To: Design
From: Engineering manager
Subject: Kick-off, wind-driven big-wheel tricycle kit

Our science kits for children of eight and over lack a vehicle that shows what gears do with a weak, fast source of power. We want a toy tricycle, with one big driven wheel behind and two small wheels in front, that a child builds and then drives with wind from the side. It has no motor and no battery.

What it must do:
- Start from rest in a steady 4 m/s side wind, whatever the wheel's position, then run forward at 0.1 m/s or more. A sachet of silicone oil may be packed with it.
- Let the child see gears turning from the wind side.
- Be set by hand to run straight or to curve either way, and stay set. The curve must fit on a table 0.8 m wide.
- Carry a removable driver figure, two dummy headlamps, and a wind indicator that turns in the same 4 m/s wind from any direction, without oil.

Wind rotors are swapped between models of the range. They sit on a hexagonal drive, 4.3 mm across flats.

Limits:
- Built size: 240 mm long, 90 mm wide, 140 mm high, with everything that swings or turns.
- Mass: 125 g.
- A child leans on the body or the big wheel with 50 N.
- Anything that stands out takes a 10 N knock from any side.
- The child builds it with a small cross-head screwdriver and no liquid glue. No push may need more than 50 N.
- Indoor use, and dry days outdoors.
- EN 71-1, for eight years and over.

We plan 60,000 a year. This is a middle-priced toy and cost matters in every piece. Processes and suppliers are open.

## Design

## What 4 m/s of air can give

The wind's pressure is ½ × 1.2 × 4² = 9.6 Pa. On a 90 mm fan that makes 9.6 Pa × 6,360 mm² × 45 mm = 2.7 mN·m, of which I expect stalled blades to deliver about a seventh, 0.38 mN·m.

I estimate that the oiled vehicle needs 0.17 mN·m at the fan, or 0.25 when the wheel starts from a gap in its tread. Torque goes with wind speed squared, so the worst start needs 4 × √(0.25/0.38) = 3.2 m/s. A 70 mm fan would give only 0.38 × (70/90)³ = 0.18 mN·m and stick at a gap. At 90 mm, the tips still clear the floor by 15 mm.

## Where the fan and gears go

| Choice | Taken | Alternative | Why it loses |
|---|---|---|---|
| Fan | On the big wheel's centre, axis across the vehicle | Above a 120 mm wheel | 120 + 90 = 210 mm high; the limit is 140 |
| Big wheel | Toothed ring without a hub | Hub and spokes | Spokes pass in front of the gears, and the hub wants the fan shaft's place |
| Ring drive | Three planets on fixed pins | One pinion | One pinion cannot also locate a wheel without a hub |
| Ratio | 33 to 1 | 10 to 1 | 0.38 × 10 / 60 mm = 0.06 N of push, 5% of the weight limit, before losses |
| Wind indicator | Cups on an upright pin | Small propeller | It must face the wind |

With the fan's axis parallel to the wheel's, spur gears do the whole job.

## 33 to 1 inside a 120 mm wheel

A 12-tooth pinion on the fan shaft drives 28 teeth. The same piece has a 10-tooth pinion, which turns a 30-tooth sun; the sun passes the motion to planets of 38 teeth. Each planet's second wheel, of 25 teeth, drives 93 teeth inside the ring: 28/12 × 38/10 × 93/25 = 33. All gears are module 1.

At rest the ring gets 0.38 × 33 = 12.5 mN·m before losses, or 0.21 N at the tread. I expect the fan to run near 850 rpm, so the wheel turns at 26 rpm and the vehicle moves at 0.16 m/s.

Both 30 and 93 divide by three, so three equal planets fit at equal spacing. As 38 and 25 share no factor, each planet must be timed. It has a 1.6 mm hole that the builder sets over one in the frame.

## Holding a wheel that has no hub

Behind its teeth the ring has a plain track, which runs on a 27.6 mm drum on each planet with 0.1 mm of radial clearance. The teeth therefore carry no weight. Drum and track are not at the gears' pitch circles, so they slip by about 7%; oil has to take that.

The planets' large wheels lie 0.3 mm behind the ring's band. Two retainers and a keeper disc lie 0.4 mm in front of its web. Together they keep the ring sideways.

A 50 N hand on top bends the ring with 0.318 × 50 × 54 = 860 N·mm. Over a section modulus near 120 mm³ that is about 7 MPa. The ring would close by more than its clearance, so the planets and their pins share the load.

## A frame on one side only

The wind side must stay open, so the frame lies behind the wheel and runs along the cockpit's left side. When the cockpit is held, a 10 N knock down on the fan's nose, 63 mm from the middle of the beam, twists it with 630 N·mm. Its beam is 9.5 mm deep, with crossed ribs in its open side against twist. Two pegs place it on the cockpit and a screw between them holds it.

The cockpit is two shells. They trap the console, the lamp block and the steering mount, so those need no screws.

## A front end that keeps its course

The axle sits 3.4 mm behind the steering post, which turns 20° each way. The rear wheel then runs on a radius of 97 / tan 20° = 267 mm, and the outermost point, an indicator cup, sweeps a circle of 0.67 m.

A tight pivot would hold only until it wore. Instead a leaf on the knuckle clicks into three grooves, and should hold about 10 N·mm.

Leaning on the cockpit puts about 48 N on the front axle. At the knuckle's face that is 24 N × 20.25 mm = 486 N·mm on a 6.2 mm fluted bar, or 22 MPa. With the hand at the cockpit's edge, 17.5 mm off the middle, one wheel takes 48 × (25.25 + 17.5) / 50.5 = 41 N, and the axle reaches about 37 MPa. ABS yields near 42.

The front wheels turn freely. Each also carries 30 gear teeth, which drive nothing here.

## Materials and tools for 60,000 a year

| Pieces | Material | Process | What it asks of the shape |
|---|---|---|---|
| Frame, ring, gears, gearbox plates, shaft, retainers, keeper | ABS | Injection moulding | Draft of 0.6° on teeth; gears part at the end of a tooth row or at a flange |
| Shells, console, mudguard, lamp block, figure and helmet | ABS | Injection moulding | Walls mostly 1.2 to 1.5 mm; hollows open along the pull |
| Knuckle, mount, axle, spacers, wheels, plugs, indicator | ABS | Injection moulding | Bores along the pull; the axle fluted so that it cools evenly |
| Fan | Clear PC | Injection moulding, then drilling | 1 mm blades; parting steps along each blade; a 3.5 mm drill removes the central sprue |
| 6 rear and 10 front treads | Self-adhesive EVA foam | Die cutting | One thickness, 1.5 mm |
| 3 tapping screws, 2.3 × 8 | Steel | Bought | 1.8 mm pilot holes |

This volume pays for moulds, and the shapes need no slides. Acetal gears would run more freely dry. Tooth loads are tiny, though (12.5 mN·m / 46.5 mm = 0.27 N over three planets), so I keep the gears in ABS and rely on the oil. There are no cables or hoses.

## Building it, and getting back in

1. Lay mount, knuckle, mudguard, console and lamp block in the left shell. Close the right shell with one screw.
2. Push on the frame and drive its screw.
3. Press the axle through the knuckle to its stop. Add spacers, wheels and plugs, then the indicator.
4. Slide on the planets and hold each in time with a loose 1.5 mm pin. Add the sun, the gearbox back and the ring, take the pins out, and press on the retainers and the keeper.
5. Fit the fan shaft, reduction gear and gearbox front with the last screw. Plug in the driver and push on the fan.

Every journal and mesh of the drive and the front wheels is oiled as it goes on. For service, the fan pulls off and one screw frees the gearbox front, which is also pressed on a peg.

## Verdicts

| Target | Verdict |
|---|---|
| Start at 4 m/s | To be tested: 3.2 m/s expected with oil, but at 95 g and with no guard. At 125 g a gap in the tread may ask for 0.25 × 125/95 = 0.33 mN·m, or 3.7 m/s, so the guard may cost the fan 0.38 − 0.33 = 0.05 mN·m at most. Dry it needs 0.45 mN·m, or 4.4 m/s, so the oil is essential |
| 0.1 m/s | To be tested: 0.16 expected, before the guard slows the fan |
| Gears in view | To be checked through the guard: the ring and the two lower planets show as long as nothing stands before them; the keeper covers the top planet's small teeth, and the sun and the reduction gear's teeth are mostly hidden |
| Steering | Curve met, 0.67 m of 0.8; hold to be tested |
| Driver and lamps | Lamps met; pulling the driver out by hand to be tested |
| Indicator at 4 m/s, dry | To be tested: cups about 9 µN·m, friction about 7; also with wind from behind, where driver and big wheel shield the cups |
| Rotor seat | Hexagon met at 4.3 mm nominal: the fan's socket is 4.3, the shaft 4.24 with crush ribs; pull-off and the fit of the range's other rotors to be tested |
| Size | Met without the fan guard: 216 × 79 × 123 mm of 240 × 90 × 140, with cups turning and wheels at full lock; the guard may add 90 − 79 = 11 mm to the width at most |
| Mass 125 g | To be weighed: the budget is 95 g, but the pieces may add up to 110 |
| 50 N hand | To be tested: axle 22 MPa, or 37 from the cockpit's edge, ring about 7, with planet pins sharing |
| 10 N knock | Missed by the bare fan: 10 N on a blade's tip bends its root with 10 × 35 = 350 N·mm, which over 19 × 1² / 6 = 3.2 mm³ is about 110 MPa, and PC yields near 62. The guard must keep knocks off the blades. The rest is to be tested: I expect the mudguard to yield sideways from about 12 N, and a forward knock to take its keel to two thirds of the limit. The fan guard has to be tested too: up to 63 + 11 = 74 mm from the middle of the beam, a knock down twists it with 740 N·mm; a sideways knock on top of the wheel brings the frame to about 37 MPa |
| Pushes under 50 N | To be tested: 30 to 40 N expected |
| Screwdriver only, no liquid glue | Glue met; tools missed by a little, as three timing pins must be packed too; the engineering manager must say whether they may |
| Indoors and dry days | To be tested: oil on open gears picks up dust |
| EN 71-1 | Missed: a finger can get into the fan, and its tips reach 4 m/s in the wind, or 0.5 × 33 × 45/60 = 12 m/s when a child pushes the tricycle at 0.5 m/s. An open, fixed guard must keep fingers out of the fan and the gears behind it, and still let rotors be swapped; the start at 4 m/s has to be tested with it on. The rest of the standard is still to be tested |
| Cost | Not costed: prices of pieces and moulds at 60,000 a year must be worked out before release |

The mudguard is stouter than looks and mass would have it. With a strip 8 mm wide and a spine and keel 2.2 mm thick, it would yield sideways from about 6 N by my estimate, and a forward knock would take the keel to its limit. It needs twice that sideways strength, as 10/6 = 1.7 times would leave no room for an error in my 6 N. Sideways strength goes with the square of both sizes, so the strip is 11.4 mm wide, for 6 × (11.4/8)² = 12 N, and spine and keel are 3.3 mm thick, for 6 × (3.3/2.2)² = 13.5 N. In a forward knock the keel then reaches 2.2/3.3, or two thirds, of its limit. All this adds about 1 g. A 10 N push on the driver's head may also lever him out of his seat, and one on the indicator may lift its arm off the lamp block; both plug back in. Whether driver and indicator have then taken their knock is for the engineering manager to say.

## Still to go into the model

The model that follows has no fan guard yet, and that holds up its release. What has to be worked out:

- Its foothold: on the wind side the ring turns all round the fan, and only the gearbox, the planets' pins and the cockpit stand still
- Openings that keep a finger off blades and gears, yet cost the fan 0.05 mN·m at most
- Strength and stiffness to keep a 10 N knock from any side off the blades
- How it opens for a change of rotor and stays shut otherwise
- Its bulk: 11 mm more width and 125 − 110 = 15 g at most

The two questions to the engineering manager can be settled meanwhile.

design.py (build123d, millimetres) builds the pieces and their assembly, and ends with product, the parts list, where each made piece names the folder of its shop programs. Its other words: bodies: what moves as one, the first standing still; joins: how the copies of a body hold; joints: a tree, each at 0 in the pose drawn; holds_by: the pair that keeps a setting, or hand, or load; stops: copies that meet at the end of a range; couples: gears, screws, belts and cables; followers: pushed along until they touch; rolls: how it runs on the floor; order: each copy with the way it comes from, and how far; show: about six seconds of the product at work; along: threaded on before the wire is fixed; limbs: a latch, tab or flap that bends as part of its piece; yearly: how many are made in a year; spec: the ratings, loads, sizes and flows of such a product. Part 1 of 2:

FILE: design.py
"""WindBots big-wheel tricycle: side wind turns a fan, which drives a hubless ring wheel through a fixed-carrier gear train."""
import functools
import math

from build123d import *



# The fan gives 0.38 mN m at rest in a wind of 4 m/s. With the silicone oil from the kit's sachet on every journal and mesh the trike
# needs 0.17, starts at 2.7 m/s (0.25 and 3.2 from a gap in the treads) and runs at about 0.16 m/s. Dry, it needs 0.45, or 4.4 m/s.

# ---- Moulding and fits
WALL, RIB, WEB_T = 1.5, 1.3, 1.2
DRAFT, FINE_DRAFT, SHUT_DRAFT = 1.0, 0.6, 3.0  # walls; teeth, ribs and treads; windows
RUN, SLIP, LEAD = 0.25, 0.2, 0.3  # journal play, trapped play, lead-in
# A push fit goes on with 30 to 40 N: it grips only at the peg's root and on its crush ribs, and the rest of the peg has play
GRIP, GRIP_L, EASE = 0.02, 1.2, 0.06
CRUSH, CRUSH_R, CRUSH_L = 0.2, 0.3, 1.7  # interference over the ribs; a rib's radius and length
LAND = 1.5  # the straight part of a peg or socket
PEG, SMALL_PEG = 4.0, 3.0
SCREW_D, SCREW_L, SCREW_HEAD_D, SCREW_HEAD_H = 2.3, 8.0, 4.4, 1.9  # pan-head tapping screw, PH1
PILOT_HOLE, CLEAR_HOLE = 1.8, 2.5
TREAD = 1.5

# ---- Gear train. Levels are measured from the ring's middle plane toward the fan.
MODULE, PRESSURE, BACKLASH, SHIFT = 1.0, 20.0, 0.25, 0.35
FAN_PINION, REDUCTION_TEETH = 12, 28
LONG_PINION, SUN_TEETH = 10, 30
PLANET_LARGE, PLANET_SMALL, RING_TEETH = 38, 25, 93
REDUCTION_ORBIT = MODULE * (FAN_PINION + REDUCTION_TEETH) / 2
PLANET_ORBIT = MODULE * (SUN_TEETH + PLANET_LARGE) / 2
RATIO = REDUCTION_TEETH / FAN_PINION * PLANET_LARGE / LONG_PINION * RING_TEETH / PLANET_SMALL  # 33 to 1
REDUCTION_ANGLE, PLANET_ANGLES = 30, (90, 210, 330)
END_PLAY = 0.3

# ---- Ring wheel
RING_R, RING_HALF, LINER_TOP = 60.0, 11.5, 9.5
WEB_FRONT, TEETH_BACK, BAND_BACK = -2.0, -6.3, -8.7
RIM_R, RIM_T = RING_R - TREAD, 1.4
LINER_R, LINER_T, BAND_R, RING_RIBS, RIB_START = 51.9, 1.4, 49.0, 17, 4
GEAR_GATES, LEADER_W, LEADER_T = 4, 3.0, 2.0  # ring and planets are fed at four places; from each a thicker path leads through the ring's web
STRIPS, RIDGE_W, RIDGE_H, STEM_L, STEM_W = 6, 2.2, 1.0, 5.5, 1.3
STRIP_W, STRIP_NOTCH = 22.5, (5.0, 3.0)
STRIP_ARC = 360 / STRIPS - math.degrees((RIDGE_W + 0.4) / RIM_R)

# ---- Planets and what holds them
PLANET_BACK, LARGE_BACK, LARGE_FRONT, DRUM_FRONT, PLANET_FRONT = -13.0, -11.8, -9.0, -6.7, -1.9
FLANGE_R, LARGE_RIM_R, DRUM_R, SMALL_RIM_R, PLANET_HUB_R = 21.5, 16.9, 13.8, 9.8, 4.3
LARGE_SPOKE, SMALL_SPOKE, SPOKE_BACK = 3.6, 1.6, -5.7
TRACK_R = PLANET_ORBIT + DRUM_R + SLIP / 2  # the ring's plain track, which rolls on the planets' drums and keeps the weight off the teeth
TIMING_D, TIMING_R = 1.6, (DRUM_R + LARGE_RIM_R) / 2  # a planet is in time when this hole lies over the one in the frame
PLANET_PIN, PIN_PEG, PIN_FLAT, PIN_SHOULDER, PIN_TOP = 5.8, 4.4, 1.8, -1.6, 2.3
RETAINER_R, RETAINER_TOP, FINGER_W, FINGER_REACH, PEEP = 6.5, 3.5, 8.6, 51.0, 2.2
KEEPER_R, KEEPER_WINDOW_R, KEEPER_HUB_R, KEEPER_T, KEEPER_TOP = 14.5, 10.5, 6.5, 2.0, 6.0

# ---- Gearbox
SUN_BACK, SUN_FRONT, SUN_PIN, SPIGOT, SPIGOT_FLAT = -11.0, -4.2, 8.0, 6.8, 3.0
SUN_GATE, SUN_PAD = 8.9, 3.2  # a pad on a spoke takes the sprue, clear of the thrust faces
HUB_TOP, SPIGOT_END, PLATE_BACK, PLATE_FRONT = -12.2, -18.5, -3.6, -2.1
POST_ORBIT, POST_D, POST_TOP, EAR_D, EAR_TOP = 10.7, 6.0, 11.2, 7.0, 13.8
ARM_W, ARM_TOP = 10.0, 18.2
WHEEL_BACK, DISC_BACK, DISC_FRONT, DISC_R = 5.9, 9.2, 10.6, 15.0
PINION_BACK, PINION_FRONT, TAIL_D, TAIL_END, SHAFT_D = 5.4, 8.4, 3.0, 0.0, 5.3
TAIL_TIP, TAIL_FLOOR = 1.0, TAIL_END - 0.1  # the fan's thrust bears on the tip of the tail
REDUCTION_PIN, REDUCTION_BACK = 3.2, -7.5
HEX, HEX_TOP, HEX_FLOOR = 4.3, 28.5, 29.0  # the fan's seat

# ---- Fan
FAN_BACK, FAN_FRONT, FAN_HUB_R, FAN_NOSE_R, FAN_EYE_R, FAN_EYE_FLOOR = 20.5, 39.0, 9.5, 7.0, 4.4, 30.5
BLADES, BLADE_LEVEL, BLADE_T = 4, 28.8, 1.0
BLADE_ROOT, BLADE_TIP = (4, 42, 0.0), (48, 19, -1.2)  # radius, pitch angle, rake
BLADE_EDGE = [(6, -6), (18, -8), (30, -12), (39, -14), (43, -11), (45, 0), (43, 9), (38, 14), (30, 15.5), (18, 12.5), (6, 6)]
ROOT_HALF = 6.4
FAN_GATE = 3.5  # the hole that takes the central sprue away

# ---- Frame
FRAME_BACK, BEAM_BACK, HOOP_TOP = -19.6, -29.1, -14.5
HOOP_R, HOOP_IN_R, SPOKE_W, BOSS_D = 26.5, 22.5, 8.0, 9.0
BEAM_TOP, BEAM_LOW, BEAM_STEP, STEP_H, BEAM_END, BEAM_NOSE_R = 7.0, -7.0, 65.0, 2.0, 109.0, 6.5
BEAM_CELLS, BEAM_CELL, CELL_DEPTH, BEAM_FLANGE = 4, 8.8, 2.2, 1.5
JOG_FROM, JOG_TO, TAPER_FROM, NOSE_DEPTH = 56.0, 82.0, 92.0, 3.5  # it bends down to the cockpit, and thins out beyond its screw
BRACES, BRACE_T = (0, 13, 26, 39, 52, 65, 78), 1.1  # diagonal ribs in its far side cross between these places, and take the twist
BOSS_TIE, LEAST_BAY = 4.5, 3.0  # the screw's boss joins the rib beside it, and bays of fewer mm2 stay solid

# ---- Cockpit. Places on it are measured from its centre.
COCKPIT = Vector(93.8, 0, 54.6)
HALF_L, HALF_W, HALF_H, CORNER_R = 16.5, 17.5, 10.2, 4.0
NOSE_L, NOSE_HALF_W, NOSE_HALF_H = 4.0, 14.6, 6.6
PANEL, PANEL_AT, PANEL_TOP = (23.0, 11.0, 4.5), (-1.7, -0.5), 19.6
SCREW_AT, DOWEL_AT, TUBE_D, SCREW_SEAT, SCREW_WELL = (2.4, -0.5), (-9.0, -0.5), 7.0, 2.5, 5.0
BEAM_SCREW_AT = ((SCREW_AT[0] + DOWEL_AT[0]) / 2, SCREW_AT[1])
WINDOW = (4.5, 10.8, -6.9, 11.0)  # from, to, upper edge, inner edge
CROSS_SLOT = (8.2, 11.4, 14.3)  # from, to, half width
DECK_FROM, DECK_TO, DECK_HALF, LIP, LIP_T = -12.1, 10.3, 9.0, 1.5, 1.3
SHELL_T, BULKHEADS, BULKHEAD_EDGE, PARTITION = 1.3, (DOWEL_AT[0], SCREW_AT[0]), 6.0, (11.5, 12.9)
CONSOLE = ((-0.5, 0), (5.4, 7.4), (DECK_TO, 3.0))  # foot, ridge, brow
STICK_AT, STICK_D, STICK_TOP = (2.4, 4.4), 3.0, 11.2
FIN_FROM, FIN_TO, FIN_HALF, FIN_DROP, STUD_X = -16.4, -6.8, 22.3, 1.6, -13.0
LAMP_Y, LAMP_R, LAMP_L, HOOD_R, HOOD_L = 5.8, 4.3, 7.3, 5.8, 8.4
BRIDGE_HALF, BRIDGE_L = 5.3, 4.9
TONGUE_HALF, TONGUE_LOW, HOOK_HALF, HOOK_TOP = 3.0, -3.5, 2.8, 7.1  # the lamp block's tongue passes nose and partition, and hooks behind them
HOOK_AT = PARTITION[0] - SLIP / 2 - HALF_L

# ---- Mudguard. Pressed down, it lands on the tread; pulled up, its keel carries the load to two eyes inside the cockpit.
GUARD_R, GUARD_TOP, GUARD_TURN, GUARD_SWEEP_R = 64.7, 65, 13, 15.0
GUARD_HALF, GUARD_T, SPINE_H, SPINE_T = 5.7, 1.4, 4.7, 3.3
KEEL_FROM, KEEL_H, KEEL_LOW, GUARD_EYE_WALL = 58, 2.4, -1.0, 1.7  # it starts at this angle, and enters the cockpit at that height
SCREW_BOSS_D, TUBE_END = 6.0, (SPINE_T + SLIP) / 2
GUARD_SWEEP = ((GUARD_R + GUARD_SWEEP_R) * math.cos(math.radians(GUARD_TURN)), (GUARD_R + GUARD_SWEEP_R) * math.sin(math.radians(GUARD_TURN)))
GUARD_FOOT = RING_R + GUARD_SWEEP[1] - GUARD_SWEEP_R - COCKPIT.Z

# ---- Pilot, measured from the deck under him
PILOT_X, PILOT_PEG = -5.7, 4.8
SEAT, TORSO, COLLAR = (5.7, 3.9, 6.5, 4.5), (4.6, 4.6, 6.0, 15.9), (3.4, 3.4, 4.4, 16.9)  # back, front, half width, top
HEAD_Z, HEAD_R, CROWN = 22.6, 6.2, 3.7
SHOULDER, ELBOW, CUFF_X, HAND_X, LIMB_R = (-1.2, 6.0, 13.0), (1.0, 8.0, 9.8), 3.6, 8.9, 2.1
BUCKLE_Z, BUCKLE_R = 7.8, 2.8
HELMET_R, SKIRT, VISOR_HALF, VISOR_TOP = 7.6, 3.6, 5.2, 3.5
WING_ROOT, WING_TIP, WING_R = (3.6, 5.4), (-5.0, 18.0), 4.1

# ---- Front post and wheels
FRONT_R, AXLE_X, POST_X, STEER = 20.6, 97.2, 100.6, 20
MOUNT_L, MOUNT_W, MOUNT_LOW, SOCKET_D, SOCKET_LOW, SOCKET_TOP = 11.6, 17.0, 34.0, 10.0, 29.5, 37.0
KING_PIN, KNUCKLE_HALF, KNUCKLE_D, STOP_T, STOP_H = 5.8, 5.0, 9.2, 1.6, 4.0
NOTCH_TOP = SOCKET_LOW + STOP_H + END_PLAY
# A leaf on the knuckle clicks into three grooves behind the mount: left, straight on and right. It holds about 10 N mm.
# It is moulded further forward than it sits, so that it takes up the king pin's play and still presses
DETENT_R, GROOVE_DEPTH, GROOVE_RAMP, CLICK_R, CLICK_H, PRELOAD = 6.6, 0.6, 35, 0.6, 2.0, 0.3
LEAF_T, LEAF_W, LEAF_X, LEAF_ROOT, LEAF_TIP = 1.2, 4.5, -4.3, 4.8, 17.2  # its front face, root and tip, from the axle
AXLE_D, AXLE_SEAT, AXLE_WEB, FLUTE_W, KEY_HALF = 6.2, 6.5, 1.5, 2.2, 4.0
WHEEL_IN, WHEEL_W, WHEEL_SPOKES, WHEEL_PADS, WHEEL_PHASE = 17.0, 16.5, 6, 5, -27
DRUM_OUT = FRONT_R - TREAD
WHEEL_TEETH, WHEEL_GEAR_IN, WHEEL_GEAR_W = 30, 12.2, 3.6
WHEEL_HUB_D, WHEEL_HUB_IN, WHEEL_HUB_OUT, WHEEL_HUB_FLOOR = 9.6, 3.0, 7.5, 4.4
CLEAT_W, PAD_W = 3.4, 15.0
PAD_ARC = 360 / WHEEL_PADS - math.degrees((CLEAT_W + 0.4) / DRUM_OUT)
PLUG_D, PLUG_NECK_D, PLUG_NECK, PLUG_L, PLUG_GRIP = 8.5, 7.0, 3.1, 6.8, 4.2
PLUG_Y = WHEEL_IN + WHEEL_HUB_FLOOR + END_PLAY
SPACER_D, SPACER_L = 8.8, WHEEL_IN - WHEEL_HUB_IN - KNUCKLE_HALF - END_PLAY

# ---- Anemometer
LUG = Vector(114.2, 15.5, 53.0)
BOOM_L, BOOM_W, BOOM_H, EYE_D, EYE_H, CAP_D, CAP_H = 20.4, 8.6, 5.4, 7.2, 5.0, 5.8, 2.4
SLEEVE_D, SLEEVE_H, MAST_HEAD = 7.3, 9.0, (7.6, 2.7)
LUG_R, LUG_PIN, LUG_RISE, LUG_ROOT, LUG_TIP = 3.0, 4.4, 1.4, 4.6, 2.4  # it lies in a rebate under the arm's eye
MAST_D, MAST_GRIP, MAST_PEG, MAST_PEG_H, MAST_PLAY = 2.0, 2.0, 4.8, 5.5, 0.4
# The rotor hangs on a narrow crown round the pin, just above its arms. It needs 7 uN m dry, and its cups give 9 at 4 m/s
STALK_D, CROWN_R, CROWN_DROP, ROTOR_SEAT = 4.4, 1.25, 0.4, 1.0
ROTOR_LOW, ROTOR_HIGH, ROTOR_D, ROTOR_FOOT_D, ROTOR_FOOT, ROTOR_PHASE = 3.7, 2.3, 7.4, 8.6, 2.3, -28
CUPS, CUP_ORBIT, CUP_R, CUP_ARM_D = 4, 15.0, 5.1, 3.3
ROTOR_LEVEL = SLEEVE_H + END_PLAY + ROTOR_LOW
STALK_TOP, MAST_NECK = ROTOR_LEVEL + ROTOR_SEAT, ROTOR_LEVEL + ROTOR_HIGH + MAST_PLAY


# ---- Features
def lean(height, degrees=DRAFT):
    return abs(height) * math.tan(math.radians(degrees))


def polar(radius, degrees):
    return radius * math.cos(math.radians(degrees)), radius * math.sin(math.radians(degrees))


def outline(*corners):
    """A face through (x, y) corners; a third number rounds that corner."""
    face = Face(Wire.make_polygon([c[:2] for c in corners]))
    for x, y, radius in (c for c in corners if len(c) > 2):
        face = face.fillet_2d(radius, [face.vertices().sort_by_distance((x, y, 0))[0]])
    return face if face.normal_at().Z > 0 else -face


def oblong(x0, x1, y0, y1, radius=0):
    return outline(*[(x, y, radius) if radius else (x, y) for x, y in ((x0, y0), (x1, y0), (x1, y1), (x0, y1))])


def slot(x0, x1, width):
    with BuildSketch() as sketch:
        with Locations(((x0 + x1) / 2, 0)):
            SlotCenterToCenter(x1 - x0, width)
    return sketch.face()


def window(inner, outer, count, spoke):
    """One of count openings between straight spokes, the first of which lies along x."""
    with BuildSketch() as sketch:
        Circle(outer)
        Circle(inner, mode=Mode.SUBTRACT)
        for angle in (0, 360 / count):
            Rectangle(2 * outer + 2, spoke, rotation=angle, mode=Mode.SUBTRACT)
    return sketch.faces().sort_by_distance((*polar(outer, 180 / count), 0))[0]


def prism(face, z0, z1, draft=DRAFT):
    """The face at level z0, drawn to level z1 and narrowing on its way."""
    reach = (0, 0, abs(z1 - z0))
    solid = Solid.extrude_taper(face, reach, draft) if draft else Solid.extrude(face, reach)
    return Pos(0, 0, z0) * (solid if z1 > z0 else solid.mirror(Plane.XY))


def drawn(face, z0, z1, draft=DRAFT, on=Plane.XY, mode=Mode.ADD):
    add(on * prism(face, z0, z1, draft), mode=mode)


def turned(*profile, at=(0, 0), on=Plane.XY, start=0, arc=360, mode=Mode.ADD):
    """Revolves a closed profile of (radius, level) corners."""
    add(on * Pos(*at) * Rot(0, 0, start) * Solid.revolve(Plane.XZ * outline(*profile), arc, Axis.Z), mode=mode)


def boss(d, z0, z1, draft=DRAFT, **where):
    turned((0, z0), (d / 2, z0), (d / 2 - lean(z1 - z0, draft), z1), (0, z1), **where)


def pocket(d, z0, z1, draft=DRAFT, **where):
    boss(d, z0, z1, draft, mode=Mode.SUBTRACT, **where)


def groove(inner, outer, z0, z1, **where):
    side = lean(z1 - z0)
    turned((inner, z0), (outer, z0), (outer - side, z1), (inner + side, z1), mode=Mode.SUBTRACT, **where)


def shank(d, z0, z1, land):
    """Corners from z0 on: straight for the length of its land, then with draft. Pins and their holes share this taper."""
    if land is None:
        return [(d / 2, z1)]
    straight = z0 + math.copysign(land, z1 - z0)
    return [(d / 2, straight)] * bool(land) + [(d / 2 - lean(z1 - straight, FINE_DRAFT), z1)]


def peg(d, z0, z1, land=None, **where):
    """A pin with a lead-in at its tip z1."""
    side = shank(d, z0, z1 - math.copysign(LEAD, z1 - z0), land)
    turned((0, z0), (d / 2, z0), *side, (side[-1][0] - LEAD, z1), (0, z1), **where)


def socket(d, z0, z1, land=None, mode=Mode.SUBTRACT, **where):
    """A hole with a lead-in at its mouth z0."""
    throat = z0 + math.copysign(LEAD, z1 - z0)
    turned((0, z0), (d / 2 + LEAD, z0), (d / 2, throat), *shank(d, throat, z1, land and land - LEAD), (0, z1), mode=mode, **where)


def crush_ribs(d, z0, z1, angles=(0, 90, 180, 270), on=Plane.XY):
    """Ribs from z0 toward z1, which a hole of d flattens."""
    way = math.copysign(1, z1 - z0)
    end = z0 + way * min(CRUSH_L, abs(z1 - z0) - LEAD - 0.1)
    for angle in angles:
        turned((0, z0), (CRUSH_R, z0), (CRUSH_R - lean(end - z0, FINE_DRAFT), end - way * 0.6), (0.15, end), (0, end), at=polar((d + CRUSH) / 2 - CRUSH_R, angle), on=on)


def tight_peg(d, z0, z1, land=None, on=Plane.XY, ribs=(0, 90, 180, 270), grip=GRIP_L):
    """A peg that is pushed into a hole of d."""
    way = math.copysign(1, z1 - z0)
    peg(d - EASE, z0, z1, land, on=on)
    turned((0, z0), ((d + GRIP) / 2, z0), ((d + GRIP) / 2, z0 + way * grip), (d / 2 - EASE, z0 + way * (grip + 0.15)), (0, z0 + way * grip), on=on)
    crush_ribs(d, z0, z1, ribs, on)


def keyed(d, flat, z0, z1, mode=Mode.ADD):
    """A tight peg from its root z0, or its hole from the mouth z0, with a flat on the -x side."""
    with BuildPart() as key:
        if mode == Mode.ADD:
            tight_peg(d, z0, z1, LAND, ribs=(0, 110, 250))
            flat -= GRIP
        else:
            socket(d, z0, z1, LAND, Mode.ADD)
        split(bisect_by=Plane((-flat, 0, z0), z_dir=(1, 0, math.copysign(lean(1, FINE_DRAFT), z0 - z1))))
    add(key.part, mode=mode)


def limb(start, end, radius):
    """A round bar with a ball at each end."""
    start, end = Vector(start), Vector(end)
    length = (end - start).length
    with BuildSketch(Plane.XZ) as half:
        with BuildLine():
            CenterArc((0, 0), radius, -90, 90)
            Line((radius, 0), (radius, length))
            CenterArc((0, length), radius, 0, 90)
            Line((0, length + radius), (0, -radius))
        make_face()
    inward = Vector(0, -start.Y, 0).cross(end - start).cross(end - start)
    add(Plane(start, x_dir=-inward, z_dir=end - start) * revolve(half.sketch, Axis.Z, mode=Mode.PRIVATE))


def tooth_outline(count, shift, tip, root, thin, level):
    """Involute teeth, the first along x; thin comes off every face."""
    pitch, pressure = MODULE * count / 2, math.radians(PRESSURE)
    base = pitch * math.cos(pressure)
    low, high = pitch + MODULE * (shift - root) - thin, pitch + MODULE * (shift + tip) - thin
    width = MODULE * (math.pi / 2 + 2 * shift * math.tan(pressure))

    def half(radius):
        roll = math.acos(min(base / radius, 1))
        return math.degrees(width / 2 / pitch + math.tan(pressure) - pressure - math.tan(roll) + roll - thin / base)

    flank = [(r, half(r)) for r in (low + (high - low) * k / 5 for k in range(6))]
    edges = []
    for middle in (360 * k / count for k in range(count)):
        up = [(*polar(r, middle - a), level) for r, a in flank]
        down = [(*polar(r, middle + a), level) for r, a in reversed(flank)]
        edges += [Edge.make_spline(up), Edge.make_three_point_arc(up[-1], (*polar(high, middle), level), down[0]), Edge.make_spline(down),
                  Edge.make_three_point_arc(down[-1], (*polar(low, middle + 180 / count), level), (*polar(low, middle + 360 / count - flank[0][1]), level))]
    return Wire(edges)


def teeth(count, z0, z1, shift=0.0, tip=1.0, root=1.2, thin=BACKLASH / 4, mode=Mode.ADD):
    """A toothed body with draft, stoutest at z0."""
    ends = ((thin, z0), (thin + lean(z1 - z0, FINE_DRAFT), z1))
    add(Solid.make_loft([tooth_outline(count, shift, tip, root, *end) for end in ends], ruled=True), mode=mode)


# ---- Big wheel
def make_ring_wheel():
    side, edge, inner = lean(RING_HALF, FINE_DRAFT), RIM_R - lean(RING_HALF), RIM_R - RIM_T
    with BuildPart() as ring:
        turned((RIM_R, 0), (edge, RING_HALF), (inner + 1.2 * side, RING_HALF), (inner, WEB_FRONT),
               (LINER_R + LINER_T, WEB_FRONT), (LINER_R + LINER_T - side, LINER_TOP), (LINER_R + side, LINER_TOP), (LINER_R, WEB_FRONT),
               (BAND_R - 6, WEB_FRONT), (BAND_R - 6, TEETH_BACK), (TRACK_R - lean(TEETH_BACK - BAND_BACK, FINE_DRAFT), TEETH_BACK), (TRACK_R, BAND_BACK),
               (BAND_R, BAND_BACK), (BAND_R + side, WEB_FRONT - WEB_T), (inner, WEB_FRONT - WEB_T), (inner + side, -RING_HALF), (edge, -RING_HALF))
        with PolarLocations(0, RING_RIBS, RIB_START):
            drawn(oblong(LINER_R + WALL / 2, RIM_R - WALL / 2, -RIB / 2, RIB / 2), WEB_FRONT, LINER_TOP, FINE_DRAFT)
        with PolarLocations(0, GEAR_GATES):
            drawn(oblong(BAND_R - 0.3, RIM_R - WALL / 2, -LEADER_W / 2, LEADER_W / 2), WEB_FRONT - 0.5, WEB_FRONT - LEADER_T)
        with PolarLocations(0, STRIPS):  # a T-shaped ridge places each tread strip
            for end in (RING_HALF, -RING_HALF):
                drawn(oblong(RIM_R - WALL / 2, RIM_R + RIDGE_H, -RIDGE_W / 2, RIDGE_W / 2), 0, end, FINE_DRAFT)
            stem = math.degrees(STEM_L / RIM_R)
            turned((RIM_R - 0.5, -STEM_W / 2), (RIM_R + 0.9, -STEM_W / 2), (RIM_R + 0.9, STEM_W / 2), (RIM_R - 0.5, STEM_W / 2), start=-stem, arc=stem)
        with Locations(Rot(0, 0, PLANET_ANGLES[0] + 180 / RING_TEETH)):
            teeth(RING_TEETH, TEETH_BACK, WEB_FRONT, tip=1.1, root=1.0, thin=-BACKLASH / 4 - lean(TEETH_BACK - WEB_FRONT, FINE_DRAFT), mode=Mode.SUBTRACT)
    return ring.part


def make_rear_tread():
    notch = math.degrees(STRIP_NOTCH[0] / RIM_R)
    with BuildPart() as strip:
        turned((RIM_R, -STRIP_W / 2), (RING_R, -STRIP_W / 2), (RING_R, STRIP_W / 2), (RIM_R, STRIP_W / 2), arc=STRIP_ARC)
        half = STRIP_NOTCH[1] / 2
        turned((RIM_R - 1, -half), (RING_R + 1, -half), (RING_R + 1, half), (RIM_R - 1, half), start=STRIP_ARC - notch, arc=2 * notch, mode=Mode.SUBTRACT)
    return strip.part


def make_planet_gear():
    """Both wheels have a tooth along x, in line with the timing hole."""
    with BuildPart() as gear:
        boss(2 * FLANGE_R, PLANET_BACK, LARGE_BACK)
        teeth(PLANET_LARGE, LARGE_BACK, LARGE_FRONT, SHIFT, root=1.25)
        boss(2 * DRUM_R, LARGE_FRONT, DRUM_FRONT, FINE_DRAFT)
        teeth(PLANET_SMALL, DRUM_FRONT, PLANET_FRONT, root=1.15)
        with PolarLocations(0, 3):
            drawn(window(DRUM_R, LARGE_RIM_R, 3, LARGE_SPOKE), LARGE_FRONT, PLANET_BACK, mode=Mode.SUBTRACT)
        with PolarLocations(0, 6):
            drawn(window(PLANET_HUB_R, SMALL_RIM_R, 6, SMALL_SPOKE), PLANET_FRONT, PLANET_BACK, mode=Mode.SUBTRACT)
        turned((PLANET_HUB_R - 0.15, PLANET_BACK), (DRUM_R - WEB_T, PLANET_BACK), (DRUM_R - WEB_T - 0.1, DRUM_FRONT - WEB_T), (SMALL_RIM_R + 0.05, DRUM_FRONT - WEB_T),
               (SMALL_RIM_R, SPOKE_BACK), (PLANET_HUB_R, SPOKE_BACK), mode=Mode.SUBTRACT)
        pocket(TIMING_D, LARGE_FRONT, PLANET_BACK, FINE_DRAFT, at=(TIMING_R, 0))
        socket(PLANET_PIN + RUN, PLANET_BACK, PLANET_FRONT, 0)
    return gear.part


def make_retainer():
    reach = FINGER_REACH - PLANET_ORBIT
    with BuildPart() as retainer:
        with BuildSketch(mode=Mode.PRIVATE) as plan:
            Circle(RETAINER_R)
            add(oblong(0, reach, -FINGER_W / 2, FINGER_W / 2, 1.5))
        drawn(plan.face(), PIN_SHOULDER, RETAINER_TOP)
        fillet(retainer.faces().sort_by(Axis.Z)[-1].edges(), 0.7)
        drawn(oblong(3.0, reach - 3.5, -0.8, 0.8, 0.5), RETAINER_TOP, RETAINER_TOP + 0.9)
        groove(PIN_PEG / 2 + WALL, RETAINER_R - WALL, PIN_SHOULDER, RETAINER_TOP - WALL)
        drawn(oblong(RETAINER_R, reach - WALL, WALL - FINGER_W / 2, FINGER_W / 2 - WALL, 0.6), PIN_SHOULDER, RETAINER_TOP - WALL, mode=Mode.SUBTRACT)
        keyed(PIN_PEG, PIN_FLAT, PIN_SHOULDER, PIN_TOP + 0.2, Mode.SUBTRACT)
        pocket(PEEP, RETAINER_TOP, PIN_TOP, 0)
    return retainer.part


def make_keeper_disc():
    face = PIN_SHOULDER + KEEPER_T
    with BuildPart() as keeper:
        turned((0, PIN_SHOULDER), (KEEPER_R, PIN_SHOULDER), (KEEPER_R, face, 0.4), (KEEPER_HUB_R, face), (KEEPER_HUB_R - 0.1, KEEPER_TOP, 0.4), (0, KEEPER_TOP))
        groove(3.1, KEEPER_HUB_R - 1.8, KEEPER_TOP, PIN_TOP + WEB_T)
        groove(PIN_PEG / 2 + WALL, KEEPER_HUB_R - WALL, PIN_SHOULDER, PIN_TOP - 0.2)
        with PolarLocations(0, 6, -8):
            drawn(window(KEEPER_HUB_R + 0.2, KEEPER_WINDOW_R, 6, 2.0), face, PIN_SHOULDER, mode=Mode.SUBTRACT)
        keyed(PIN_PEG, PIN_FLAT, PIN_SHOULDER, PIN_TOP + 0.2, Mode.SUBTRACT)
        pocket(SMALL_PEG + 0.4, KEEPER_TOP, PIN_TOP)
    return keeper.part


def make_frame():
    *pegs, screw = [(COCKPIT.X + x, COCKPIT.Z + z - RING_R) for x, z in (DOWEL_AT, SCREW_AT, BEAM_SCREW_AT)]
    low, high, step = screw[1] - BEAM_NOSE_R + 0.5, screw[1] + BEAM_NOSE_R + 0.5, BEAM_TOP - STEP_H
    floor, web, cells = FRAME_BACK + WEB_T, FRAME_BACK - WALL, HOOP_R + 3
    side = outline((-BOSS_D / 2 - 1, BEAM_LOW, 5), (JOG_FROM, BEAM_LOW, 30), (JOG_TO - 6, low, 30), (BEAM_END, low, BEAM_NOSE_R - 0.5), (BEAM_END, high, BEAM_NOSE_R - 0.5),
                   (JOG_TO, high, 15), (BEAM_STEP + 6, step, 10), (BEAM_STEP + 0.6, step, 1.5), (BEAM_STEP, BEAM_TOP), (-BOSS_D / 2 - 1, BEAM_TOP, 5))
    inside = [(-BOSS_D / 2, BEAM_LOW + BEAM_FLANGE), (JOG_FROM, BEAM_LOW + BEAM_FLANGE, 30), (JOG_TO - 6, low + BEAM_FLANGE, 30), (BEAM_END - WEB_T, low + BEAM_FLANGE, 4.5),
              (BEAM_END - WEB_T, high - BEAM_FLANGE, 4.5), (JOG_TO - 0.3, high - BEAM_FLANGE, 15), (BEAM_STEP + 5.7, step - BEAM_FLANGE, 10), (BEAM_STEP - 1, step - BEAM_FLANGE),
              (BEAM_STEP - 5, BEAM_TOP - BEAM_FLANGE), (-BOSS_D / 2, BEAM_TOP - BEAM_FLANGE)]
    with BuildSketch() as bays:
        add(outline(*inside))
        spans = [side.intersect(Edge.make_line((x + 0.1, -RING_R), (x + 0.1, RING_R))).edges()[0].bounding_box() for x in (*BRACES, screw[0])]
        for a, b in zip(spans, spans[1:]):
            for start, end in (((a.min.X, a.min.Y + 0.7), (b.min.X, b.max.Y - 0.7)), ((a.min.X, a.max.Y - 0.7), (b.min.X, b.min.Y + 0.7))):
                run = Vector(end) - Vector(start)
                with Locations(Vector(start) + run / 2):
                    Rectangle(run.length + 1, BRACE_T, rotation=math.degrees(math.atan2(run.Y, run.X)), mode=Mode.SUBTRACT)
        with Locations((0, 0)):
            Circle(BEAM_TOP - 1, mode=Mode.SUBTRACT)
        with Locations(screw):
            Circle(SCREW_WELL / 2 + WEB_T, mode=Mode.SUBTRACT)
            Rectangle(BOSS_TIE, BOSS_TIE, rotation=135, align=(Align.MIN, Align.CENTER), mode=Mode.SUBTRACT)
    with BuildPart() as frame:
        # The beam runs from the hub along the cockpit's left side.
        drawn(side, FRAME_BACK, BEAM_BACK, FINE_DRAFT)
        for bay in bays.faces().filter_by(lambda face: face.area > LEAST_BAY):
            drawn(bay, BEAM_BACK, FRAME_BACK - WEB_T, FINE_DRAFT, mode=Mode.SUBTRACT)
        drawn(oblong(cells - RIB, cells + BEAM_CELLS * BEAM_CELL, BEAM_LOW + 0.5, BEAM_TOP - 0.5), FRAME_BACK, FRAME_BACK - CELL_DEPTH - WEB_T)
        with Locations(*[(cells + k * BEAM_CELL, 0) for k in range(BEAM_CELLS)]):
            drawn(oblong(0, BEAM_CELL - RIB, BEAM_LOW + BEAM_FLANGE, BEAM_TOP - BEAM_FLANGE, 0.5), FRAME_BACK, FRAME_BACK - CELL_DEPTH, mode=Mode.SUBTRACT)
        drawn(outline((TAPER_FROM, BEAM_BACK), (BEAM_END + 1, FRAME_BACK - NOSE_DEPTH), (BEAM_END + 1, BEAM_BACK - 1), (TAPER_FROM, BEAM_BACK - 1)), -RING_R, RING_R, 0, Plane.XZ, Mode.SUBTRACT)
        with Locations(*pegs):  # two pegs place it on the cockpit, and a screw between them holds it
            tight_peg(PEG, FRAME_BACK, FRAME_BACK + 6, LAND, ribs=(90, 270))
        pocket(SCREW_WELL, BEAM_BACK, web, FINE_DRAFT, at=screw)
        pocket(CLEAR_HOLE, FRAME_BACK, web, at=screw)
        # The carrier: a hoop, four spokes, a pin for each planet and for the reduction gear, and the gearbox's seat.
        turned((HOOP_IN_R, FRAME_BACK), (HOOP_R, FRAME_BACK), (HOOP_R - 0.1, HOOP_TOP), (HOOP_R - 1.8, HOOP_TOP), (HOOP_R - 1.9, floor), (HOOP_IN_R, floor))
        for angle in PLANET_ANGLES:
            with Locations(Rot(0, 0, angle)):
                drawn(oblong(0, PLANET_ORBIT, -SPOKE_W / 2, SPOKE_W / 2), FRAME_BACK, floor)
                drawn(oblong(0, HOOP_R - 1, -WALL / 2, WALL / 2), floor, HOOP_TOP - 0.5)
                with Locations((0, SPOKE_W / 2 - 0.9), (0, 0.9 - SPOKE_W / 2)):
                    drawn(oblong(HOOP_R - 1.2, PLANET_ORBIT - 1, -WALL / 2, WALL / 2), floor, HOOP_TOP - 0.2)
                with Locations((PLANET_ORBIT - TIMING_R, 0)):
                    boss(TIMING_D + 2 * WEB_T, floor, HOOP_TOP - 0.4)
                    pocket(TIMING_D, HOOP_TOP - 0.4, FRAME_BACK, FINE_DRAFT)
                with Locations((PLANET_ORBIT, 0)):
                    boss(BOSS_D, FRAME_BACK, PLANET_BACK - END_PLAY)
                    pocket(BOSS_D - 2 * WALL, FRAME_BACK, PLANET_BACK - END_PLAY - WALL)
                    boss(PLANET_PIN, PLANET_BACK - END_PLAY, PIN_SHOULDER, FINE_DRAFT)
                    pocket(PLANET_PIN - 2 * WALL, FRAME_BACK + 3, PIN_SHOULDER - 2, FINE_DRAFT)
                    keyed(PIN_PEG, PIN_FLAT, PIN_SHOULDER, PIN_TOP)
        with Locations(Rot(0, 0, REDUCTION_ANGLE)):
            drawn(oblong(0, HOOP_R - 2.5, -3, 3), FRAME_BACK, floor)
            with Locations((REDUCTION_ORBIT, 0)):
                boss(BOSS_D - 1.1, FRAME_BACK, REDUCTION_BACK - END_PLAY)
                pocket(BOSS_D - 3.5, REDUCTION_BACK - END_PLAY, HOOP_TOP + 2)
                pocket(BOSS_D - 3.7, FRAME_BACK, HOOP_TOP + 2 - WALL)
                peg(REDUCTION_PIN + 2 * lean(HOOP_TOP + 2 - REDUCTION_BACK, FINE_DRAFT), HOOP_TOP + 2, REDUCTION_BACK + 4.5, 0)
        boss(SPIGOT + 3.6, FRAME_BACK, HUB_TOP)
        with Locations(Rot(0, 0, REDUCTION_ANGLE)):
            keyed(SPIGOT, SPIGOT_FLAT, HUB_TOP, SPIGOT_END - 0.5, Mode.SUBTRACT)
        pocket(2 * (BEAM_TOP - 1 - WEB_T), BEAM_BACK, web)
        pocket(SPIGOT + 0.4, web, SPIGOT_END - 0.5)
    return frame.part


# ---- Gearbox. Both plates have x toward the reduction gear.
def make_gearbox_back():
    with BuildPart() as back:
        add(Rot(0, 0, 90) * prism(slot(-POST_ORBIT, POST_ORBIT, EAR_D), PLATE_BACK, PLATE_FRONT))
        boss(SUN_PIN + 3, PLATE_BACK, PLATE_FRONT)
        boss(TAIL_D + 3.6, PLATE_FRONT, PINION_BACK - END_PLAY)
        with Locations((2.1, 0), (-2.1, 0)):  # they tie the posts to the bearing
            drawn(oblong(-RIB / 2, RIB / 2, -POST_ORBIT, POST_ORBIT), PLATE_FRONT, PINION_BACK - 1.5, FINE_DRAFT)
        boss(SUN_PIN, PLATE_BACK, HUB_TOP, FINE_DRAFT)
        keyed(SPIGOT, SPIGOT_FLAT, HUB_TOP, SPIGOT_END)
        socket(TAIL_D + RUN, PINION_BACK - END_PLAY, TAIL_FLOOR, 0)
        pocket(TAIL_D + 0.65, SPIGOT_END, TAIL_FLOOR - WEB_T, FINE_DRAFT)
        with Locations((0, POST_ORBIT), (0, -POST_ORBIT)):
            boss(POST_D + 0.4, PLATE_FRONT, POST_TOP)
        with Locations((0, POST_ORBIT)):
            peg(PEG + 0.6, POST_TOP, POST_TOP + 1.2)
            pocket(PILOT_HOLE, POST_TOP + 1.2, EAR_TOP - SCREW_L - 1, FINE_DRAFT)
            pocket(POST_D - 2.4, PLATE_BACK, EAR_TOP - SCREW_L - 1 - WALL)
        with Locations((0, -POST_ORBIT)):
            tight_peg(PEG, POST_TOP, EAR_TOP + 0.6)
            pocket(POST_D - 2.4, PLATE_BACK, POST_TOP - WALL)
    return back.part


def make_gearbox_front():
    with BuildPart() as front:
        drawn(slot(0, REDUCTION_ORBIT, ARM_W), POST_TOP, ARM_TOP)
        fillet(front.faces().sort_by(Axis.Z)[-1].edges(), 0.6)
        add(Rot(0, 0, 90) * prism(slot(-POST_ORBIT, POST_ORBIT, EAR_D), POST_TOP, EAR_TOP))
        drawn(oblong(4.2, REDUCTION_ORBIT - 3.6, WALL - ARM_W / 2, ARM_W / 2 - WALL, 1), POST_TOP, ARM_TOP - WALL, mode=Mode.SUBTRACT)
        boss(SHAFT_D + 2.8, POST_TOP, PINION_FRONT + END_PLAY)
        socket(SHAFT_D + RUN, PINION_FRONT + END_PLAY, ARM_TOP, 0)
        with Locations((REDUCTION_ORBIT, 0)):
            socket(SMALL_PEG + RUN, POST_TOP, ARM_TOP - 1.3, 0)
            pocket(PEEP, ARM_TOP, ARM_TOP - 1.3, 0)
        with Locations((0, POST_ORBIT)):
            socket(PEG + 0.6 + SLIP, POST_TOP, POST_TOP + 1.2)
            pocket(CLEAR_HOLE, EAR_TOP, POST_TOP, 0)
        with Locations((0, -POST_ORBIT)):
            socket(PEG, POST_TOP, EAR_TOP)
    return front.part


def make_sun_gear():
    with BuildPart() as sun:
        teeth(SUN_TEETH, SUN_BACK, SUN_FRONT, -SHIFT, tip=1.05, root=1.25, thin=BACKLASH / 4 - lean(LARGE_FRONT - SUN_BACK, FINE_DRAFT))
        boss(SUN_PIN + 2.8, SUN_BACK, HUB_TOP + END_PLAY)
        boss(SUN_PIN + 2.8, SUN_FRONT, PLATE_BACK - END_PLAY)
        with PolarLocations(0, 5):
            drawn(window(SUN_PIN / 2 + 1.7, 12.1, 5, RIB), SUN_FRONT, SUN_BACK, FINE_DRAFT, mode=Mode.SUBTRACT)
        groove(SUN_PIN / 2 + 1.6, 12.15, SUN_FRONT, SUN_BACK + 4)
        boss(SUN_PAD, SUN_BACK, HUB_TOP + END_PLAY, at=(SUN_GATE, 0))
        boss(SUN_PAD, SUN_BACK, SUN_BACK + WALL, at=(SUN_GATE, 0))
        socket(SUN_PIN + RUN, PLATE_BACK - END_PLAY, HUB_TOP + END_PLAY, 0)
    return sun.part


def make_reduction_gear():
    with BuildPart() as gear:
        turned((0, DISC_BACK), (DISC_R, DISC_BACK), (DISC_R, DISC_FRONT, 0.9), (0, DISC_FRONT))
        teeth(REDUCTION_TEETH, DISC_BACK, WHEEL_BACK, -SHIFT, tip=1.2)
        pocket(2 * DISC_R - 7.6, WHEEL_BACK, DISC_BACK)
        teeth(LONG_PINION, DISC_BACK, REDUCTION_BACK, SHIFT, tip=1.0, root=1.3, thin=BACKLASH / 4 - lean(DISC_BACK - SUN_FRONT, FINE_DRAFT))
        boss(SMALL_PEG + 3, DISC_FRONT, POST_TOP - END_PLAY)
        peg(SMALL_PEG, DISC_FRONT, ARM_TOP - 2, 0)
        socket(REDUCTION_PIN + RUN, REDUCTION_BACK, DISC_BACK, 0)
    return gear.part


def fan_seat(flats, end, mode=Mode.ADD):
    hexagon = outline(*[polar(flats / math.sqrt(3), 60 * k) for k in range(6)])
    drawn(hexagon, FAN_BACK, FAN_BACK + LAND, 0, mode=mode)
    drawn(hexagon, FAN_BACK + LAND, end, FINE_DRAFT, mode=mode)


def make_fan_shaft():
    with BuildPart() as shaft:
        teeth(FAN_PINION, PINION_FRONT, PINION_BACK, SHIFT, root=1.4)
        turned((0, PINION_BACK), (TAIL_D / 2, PINION_BACK), (TAIL_D / 2 - lean(PINION_BACK - TAIL_END, FINE_DRAFT), TAIL_END + 0.6), (TAIL_TIP / 2, TAIL_END), (0, TAIL_END))
        boss(SHAFT_D, PINION_FRONT, FAN_BACK, FINE_DRAFT)
        fan_seat(HEX - EASE, HEX_TOP)
        chamfer(shaft.faces().sort_by(Axis.Z)[-1].edges(), 0.4)
        crush_ribs(HEX, FAN_BACK, HEX_TOP, (30, 150, 270))
    return shaft.part


def blade_sheet(below, above, half=20):
    """The twisted sheet that a blade along x is cut from, between two distances from its middle."""
    sections = []
    for radius, pitch, rake in (BLADE_ROOT, BLADE_TIP):
        middle, rise, steep = BLADE_LEVEL + rake, lean(half, pitch), 1 / math.cos(math.radians(pitch))
        sections.append(Wire.make_polygon([(radius, way * half, middle + way * rise + off * steep) for way, off in ((-1, below), (1, below), (1, above), (-1, above))]))
    return Solid.make_loft(sections, ruled=True)


def fan_moulding():
    side = lean(FAN_FRONT - FAN_BACK)
    with BuildPart() as blade:
        with BuildSketch():
            with BuildLine():
                Spline(*BLADE_EDGE)
                Line(BLADE_EDGE[-1], BLADE_EDGE[0])
            make_face()
        extrude(amount=FAN_FRONT + 5, dir=(0, 0, 1))
        add(blade_sheet(-BLADE_T / 2, BLADE_T / 2), mode=Mode.INTERSECT)
    with BuildPart() as pad:  # under each blade the hub's draft runs the other way
        turned((0, FAN_BACK), (FAN_HUB_R + 0.05, FAN_BACK), (FAN_HUB_R + 0.05 + side, FAN_FRONT), (0, FAN_FRONT))
        rise = lean(ROOT_HALF, BLADE_ROOT[1] - 1)
        drawn(outline((-ROOT_HALF, FAN_BACK - 1), (ROOT_HALF, FAN_BACK - 1), (ROOT_HALF, BLADE_LEVEL + rise), (-ROOT_HALF, BLADE_LEVEL - rise)), 5, 12, 0, Plane.YZ, Mode.INTERSECT)
    with BuildPart() as fan:
        turned((0, FAN_BACK), (FAN_HUB_R, FAN_BACK), (FAN_HUB_R - side, FAN_FRONT, FAN_HUB_R - side - FAN_NOSE_R), (0, FAN_FRONT))
        with PolarLocations(0, BLADES):
            add(pad.part)
        with PolarLocations(0, BLADES):
            add(blade.part)
        with PolarLocations(0, BLADES):
            drawn(window(HEX / 2 + WALL, FAN_HUB_R - 1.1, BLADES, 1.1), FAN_BACK, HEX_FLOOR, mode=Mode.SUBTRACT)
            drawn(window(FAN_EYE_R + 1.1, FAN_HUB_R - 1.3, BLADES, 1.3), HEX_FLOOR, FAN_FRONT - 1.7, mode=Mode.SUBTRACT)
        pocket(2 * FAN_EYE_R, FAN_FRONT, FAN_EYE_FLOOR)
        fan_seat(HEX, HEX_FLOOR, Mode.SUBTRACT)
    return fan.part


def make_fan():
    with BuildPart() as fan:
        add(fan_moulding())
        pocket(FAN_GATE, FAN_EYE_FLOOR, HEX_FLOOR, 0)
    return fan.part


# ---- Cockpit. The shells have x forward, y up, and z to the right.
def cockpit_half(wall):
    """The right half of the cockpit's body, or with wall the room inside it."""

    def section(half_w, half_h, radius):
        return outline((-half_h, 0), (half_h, 0), (half_h - lean(half_w), half_w, radius), (lean(half_w) - half_h, half_w, radius))

    full = section(HALF_W - wall, HALF_H - wall, CORNER_R - wall)
    nose = section(NOSE_HALF_W - 0.4 * wall, NOSE_HALF_H - 0.4 * wall, CORNER_R - 1 - wall)
    end, crease = HALF_L - wall, HALF_L - NOSE_L - 0.4 * wall
    with BuildPart() as half:
        loft([Plane.YZ.offset(x) * face for x, face in ((-end - 1, full), (crease, full), (end + 0.05, nose))], ruled=True)
        drawn(oblong(-end, end, -2 * HALF_H, 2 * HALF_H), 0, HALF_W + 1, mode=Mode.INTERSECT)
        for x, radius in ((crease, 2.5 - wall), (-end, 1.8 - wall), (end, 1.8 - wall)):
            fillet([e for e in half.edges() if e.bounding_box().max.Z > 1 and e.bounding_box().size.X < 0.5 and abs(e.center().X - x) < 0.5], radius)
    return half.part


def shell_notches():
    """The halves of the openings for console, cross slot, mudguard, its keel, lamp block, detent and post mount."""
    mount, inside = POST_X - COCKPIT.X, HALF_H - SHELL_T - 0.6
    sizes = [(DECK_FROM - SLIP, DECK_TO + SLIP, inside, 2 * HALF_H, DECK_HALF + SLIP),
             (CROSS_SLOT[0] + 0.7, CROSS_SLOT[1] - 0.7, inside + 0.2, 2 * HALF_H, CROSS_SLOT[2]),
             (-2 * HALF_L, DECK_FROM + 1, GUARD_FOOT, 2 * HALF_H, GUARD_HALF + SLIP),
             (-2 * HALF_L, DECK_FROM - 2, KEEL_LOW - SLIP, GUARD_FOOT + 1, (SPINE_T + SLIP) / 2),
             (PARTITION[0] - 0.5, 2 * HALF_L, TONGUE_LOW - SLIP / 2, BRIDGE_HALF + SLIP / 2, TONGUE_HALF + SLIP / 2),
             (mount - DETENT_R - 2 * SLIP, mount, -2 * HALF_H, 1.1 - inside, MOUNT_W / 4),
             (mount - MOUNT_L / 2 - SLIP, mount + MOUNT_L / 2 + SLIP, -2 * HALF_H, 1.1 - inside, MOUNT_W / 2 + SLIP)]
    return [prism(oblong(x0, x1, y0, y1), half, 0, -SHUT_DRAFT) for x0, x1, y0, y1, half in sizes]


def shell_window():
    with BuildPart() as cutter:
        drawn(oblong(WINDOW[0], WINDOW[1], -2 * HALF_H, WINDOW[2]), HALF_W + 1, WINDOW[3], SHUT_DRAFT)
    return cutter.part


def lip_levels():
    """The undersides of the console's lips and of the mount's lips, from the cockpit's centre."""
    inner = HALF_H - SHELL_T - lean(DECK_HALF + LIP) - SLIP / 2
    return inner - LIP_T, -inner

@functools.cache
def cockpit_shell():
    """What both shells have, drawn on the right one."""
    panel_x, panel_y = PANEL_AT
    length, height, radius = PANEL
    deck_lip, mount_lip = lip_levels()
    with BuildPart() as shell:
        add(cockpit_half(0))
        drawn(oblong(panel_x - length / 2, panel_x + length / 2, panel_y - height / 2, panel_y + height / 2, radius), HALF_W, PANEL_TOP, 8)
        fillet(shell.faces().sort_by(Axis.Z)[-1].edges(), 1.9)
        with BuildPart():  # the fin, and the stud under the belly
            belly = -HALF_H - FIN_DROP
            drawn(outline((belly, 0), (1 - HALF_H, 0), (3.4 - HALF_H, HALF_W - 1), (belly + 1.3, FIN_HALF + 0.3, 0.5), (belly + 0.25, FIN_HALF, 0.4)), FIN_FROM, FIN_TO, 0, Plane.YZ)
            drawn(oblong(FIN_FROM + 0.3, FIN_TO, -2 * HALF_H, 0), 0, FIN_HALF + 1, FINE_DRAFT, mode=Mode.INTERSECT)
            turned((0, -1), (2.2, -1), (2.2, 3.4, 0.8), (0, 3.4), at=(STUD_X, 0), on=Plane.XZ.offset(-belly), arc=180)
        add(cockpit_half(SHELL_T), mode=Mode.SUBTRACT)
        drawn(oblong(panel_x - length / 2 + 2, panel_x + length / 2 - 2, panel_y - height / 2 + 2, panel_y + height / 2 - 2, radius - 2),
              HALF_W - SHELL_T, PANEL_TOP - SHELL_T, 10, mode=Mode.SUBTRACT)
        low, high = mount_lip + LIP_T + SLIP / 2, deck_lip - SLIP / 2
        for x in BULKHEADS:  # they back the lips of console and mount
            drawn(oblong(x - 0.6, x + 0.6, low - 0.1, high + 0.1), HALF_W - 1, BULKHEAD_EDGE, FINE_DRAFT)
            drawn(oblong(x - 0.6, x + 0.6, panel_y - height / 2 + WALL, panel_y + height / 2 - WALL), PANEL_TOP - 1, HALF_W - 1, 0)
        with BuildPart():  # the partition backs the mount and holds the lamp block
            drawn(oblong(*PARTITION, low - 0.15, HALF_H), HALF_W, 0, FINE_DRAFT)
            add(cockpit_half(SHELL_T / 2), mode=Mode.INTERSECT)
        with Locations(SCREW_AT):
            boss(TUBE_D + 0.4, PANEL_TOP - 1, TUBE_END, FINE_DRAFT)
            boss(SCREW_BOSS_D, TUBE_END, 0, 0)
        for notch in shell_notches():
            add(notch, mode=Mode.SUBTRACT)
        add(shell_window(), mode=Mode.SUBTRACT)
    return shell.part


def make_right_shell():
    with BuildPart() as shell:
        add(cockpit_shell())
        with Locations(SCREW_AT):
            pocket(SCREW_WELL, PANEL_TOP, SCREW_SEAT, FINE_DRAFT)
            pocket(CLEAR_HOLE, 0, SCREW_SEAT, 0)
        with Locations(DOWEL_AT):
            boss(SMALL_PEG + 2 * WALL, PANEL_TOP - 1, TUBE_END, FINE_DRAFT)
            socket(SMALL_PEG + SLIP, TUBE_END, 5)
            pocket(SMALL_PEG + SLIP, 5, PANEL_TOP - SHELL_T, FINE_DRAFT)
    return shell.part


def make_left_shell():
    with BuildPart() as shell:
        add(cockpit_shell().mirror(Plane.XY))
        boss(PEG + 2 * RIB, 1 - PANEL_TOP, -TUBE_END, FINE_DRAFT, at=DOWEL_AT)
        with Locations(BEAM_SCREW_AT):
            boss(2 * SCREW_D + 0.8, 1 - PANEL_TOP, SCREW_L + 1 - PANEL_TOP)
            pocket(PILOT_HOLE, -PANEL_TOP, SCREW_L + 1 - WALL - PANEL_TOP, FINE_DRAFT)
        with Locations(SCREW_AT, DOWEL_AT):  # sockets for the frame
            socket(PEG, -PANEL_TOP, -PANEL_TOP + 6.5, LAND)
        with Locations(SCREW_AT):
            pocket(PEG - 0.4, -PANEL_TOP + 6.5, SCREW_SEAT - SCREW_L - 1 - WALL)
            pocket(PILOT_HOLE, 0, SCREW_SEAT - SCREW_L - 1, FINE_DRAFT)
        with Locations(DOWEL_AT):
            pocket(PEG - 0.4, -PANEL_TOP + 6.5, -TUBE_END - WALL)
            tight_peg(SMALL_PEG, -TUBE_END, 4.3, 2 * TUBE_END)
    return shell.part


def make_mudguard():
    centre = Vector(COCKPIT.X, COCKPIT.Z - RING_R)
    eye, stay = centre + Vector(DOWEL_AT), centre + Vector(SCREW_AT)
    foot, end = GUARD_SWEEP[1] - GUARD_SWEEP_R, COCKPIT.X + DECK_FROM - 2 * SLIP
    side, stay_d = lean(GUARD_HALF), SCREW_BOSS_D + SLIP / 2
    tee = [(side, -GUARD_HALF), (0, 0), (side, GUARD_HALF), (GUARD_T - side, GUARD_HALF), (GUARD_T, SPINE_T / 2, 0.5), (SPINE_H, SPINE_T / 2, 0.5),
           (SPINE_H, -SPINE_T / 2, 0.5), (GUARD_T, -SPINE_T / 2, 0.5), (GUARD_T - side, -GUARD_HALF)]
    with BuildSketch() as keel:
        inner = GUARD_R + GUARD_T / 2  # its upper edge lies within the strip
        start, turn, bend, level = polar(inner, KEEL_FROM), polar(GUARD_R - KEEL_H, GUARD_TURN), polar(inner, GUARD_TURN), foot + GUARD_T / 2
        entry, under = centre + Vector(-HALF_L - 0.5, KEEL_LOW), (end, centre.Y + lip_levels()[0] - SLIP)
        with BuildLine():
            ThreePointArc(start, polar(GUARD_R - 0.7 * KEEL_H, (KEEL_FROM + GUARD_TURN) / 2), turn)
            TangentArc(turn, entry, tangent=polar(1, GUARD_TURN - 90))
            Polyline(entry, entry + Vector(SHELL_T + 1, 0), eye + Vector(-1.5, -3.4), stay + Vector(-2, -3.6), stay + Vector(-2, 3.6), eye + Vector(1.5, 4.6), under, (end, level), (GUARD_SWEEP[0], level))
            RadiusArc((GUARD_SWEEP[0], level), bend, GUARD_SWEEP_R - GUARD_T / 2)
            RadiusArc(bend, start, -inner)
        make_face()
        with Locations(stay):
            Circle(stay_d / 2 + GUARD_EYE_WALL)
            SlotOverall(stay_d + 2 * SLIP, stay_d, mode=Mode.SUBTRACT)
    with BuildPart() as guard:
        turned(*[(GUARD_R + h, *rest) for h, *rest in tee], start=GUARD_TURN, arc=GUARD_TOP - GUARD_TURN)
        turned(*[(GUARD_SWEEP_R - h, *rest) for h, *rest in tee], at=GUARD_SWEEP, start=180 + GUARD_TURN, arc=90 - GUARD_TURN)
        drawn(outline(*[(foot + h, *rest) for h, *rest in tee]), GUARD_SWEEP[0], end, 0, Plane.YZ)
        drawn(keel.face(), -SPINE_T / 2, SPINE_T / 2, 0)
        socket(SMALL_PEG, -SPINE_T / 2, SPINE_T / 2, at=(eye.X, eye.Y))
    return guard.part


def console_vents():
    return [prism(oblong(DECK_TO - 3, DECK_TO + 1, y - 2, y + 2), lip_levels()[0] - HALF_H, 0.7, SHUT_DRAFT) for y in (-5.2, 0, 5.2)]


def make_console():
    """Its origin lies in the deck, over the cockpit's centre."""
    low = lip_levels()[0] - HALF_H
    foot, ridge, brow = CONSOLE

    def hood(wall):
        with BuildPart() as solid:
            drawn(outline((DECK_FROM + wall, low), (DECK_TO - wall, low), (brow[0] - wall - 0.12, brow[1] - 0.4 * wall), (ridge[0], ridge[1] - 1.6 * wall),
                          (foot[0] + 0.5 * wall, -wall), (DECK_FROM + wall + 0.05, -wall)), -DECK_HALF, DECK_HALF, 0, Plane.XZ)
            half = DECK_HALF - wall
            drawn(outline((-half, low), (half, low), (half - 0.05, 0), (half - 0.8, ridge[1] + 1), (0.8 - half, ridge[1] + 1), (0.05 - half, 0)), -20, 20, 0, Plane.YZ, Mode.INTERSECT)
        return solid.part

    with BuildPart() as console:
        add(hood(0))
        drawn(oblong(DECK_FROM, CROSS_SLOT[0] - 0.5, -DECK_HALF - LIP, DECK_HALF + LIP), low, low + LIP_T, 0)
        drawn(oblong(-5.5, 5.5, ridge[1] - 1.0, ridge[1] + 1), 0, DECK_TO, 0, Plane.YZ, Mode.SUBTRACT)
        with Locations((STICK_AT[0], STICK_AT[1]), (STICK_AT[0], -STICK_AT[1])):
            turned((0, 1), (STICK_D / 2 + 0.1, 1), (STICK_D / 2 - 0.05, STICK_TOP - 0.7), (STICK_D / 2 - 0.7, STICK_TOP), (0, STICK_TOP))
        add(hood(WALL), mode=Mode.SUBTRACT)
        add(console_vents(), mode=Mode.SUBTRACT)
        with Locations((PILOT_X, 0)):
            boss(PILOT_PEG + 2.6, -1, -5)
            socket(PILOT_PEG, 0, -5)
    return console.part


def lamp_hook(end):
    """The hook's outline, drawn back from the cockpit's front."""
    return Plane.YZ * prism(oblong(-HOOK_HALF, HOOK_HALF, BRIDGE_HALF - 1, HOOK_TOP), 0, end, SHUT_DRAFT)
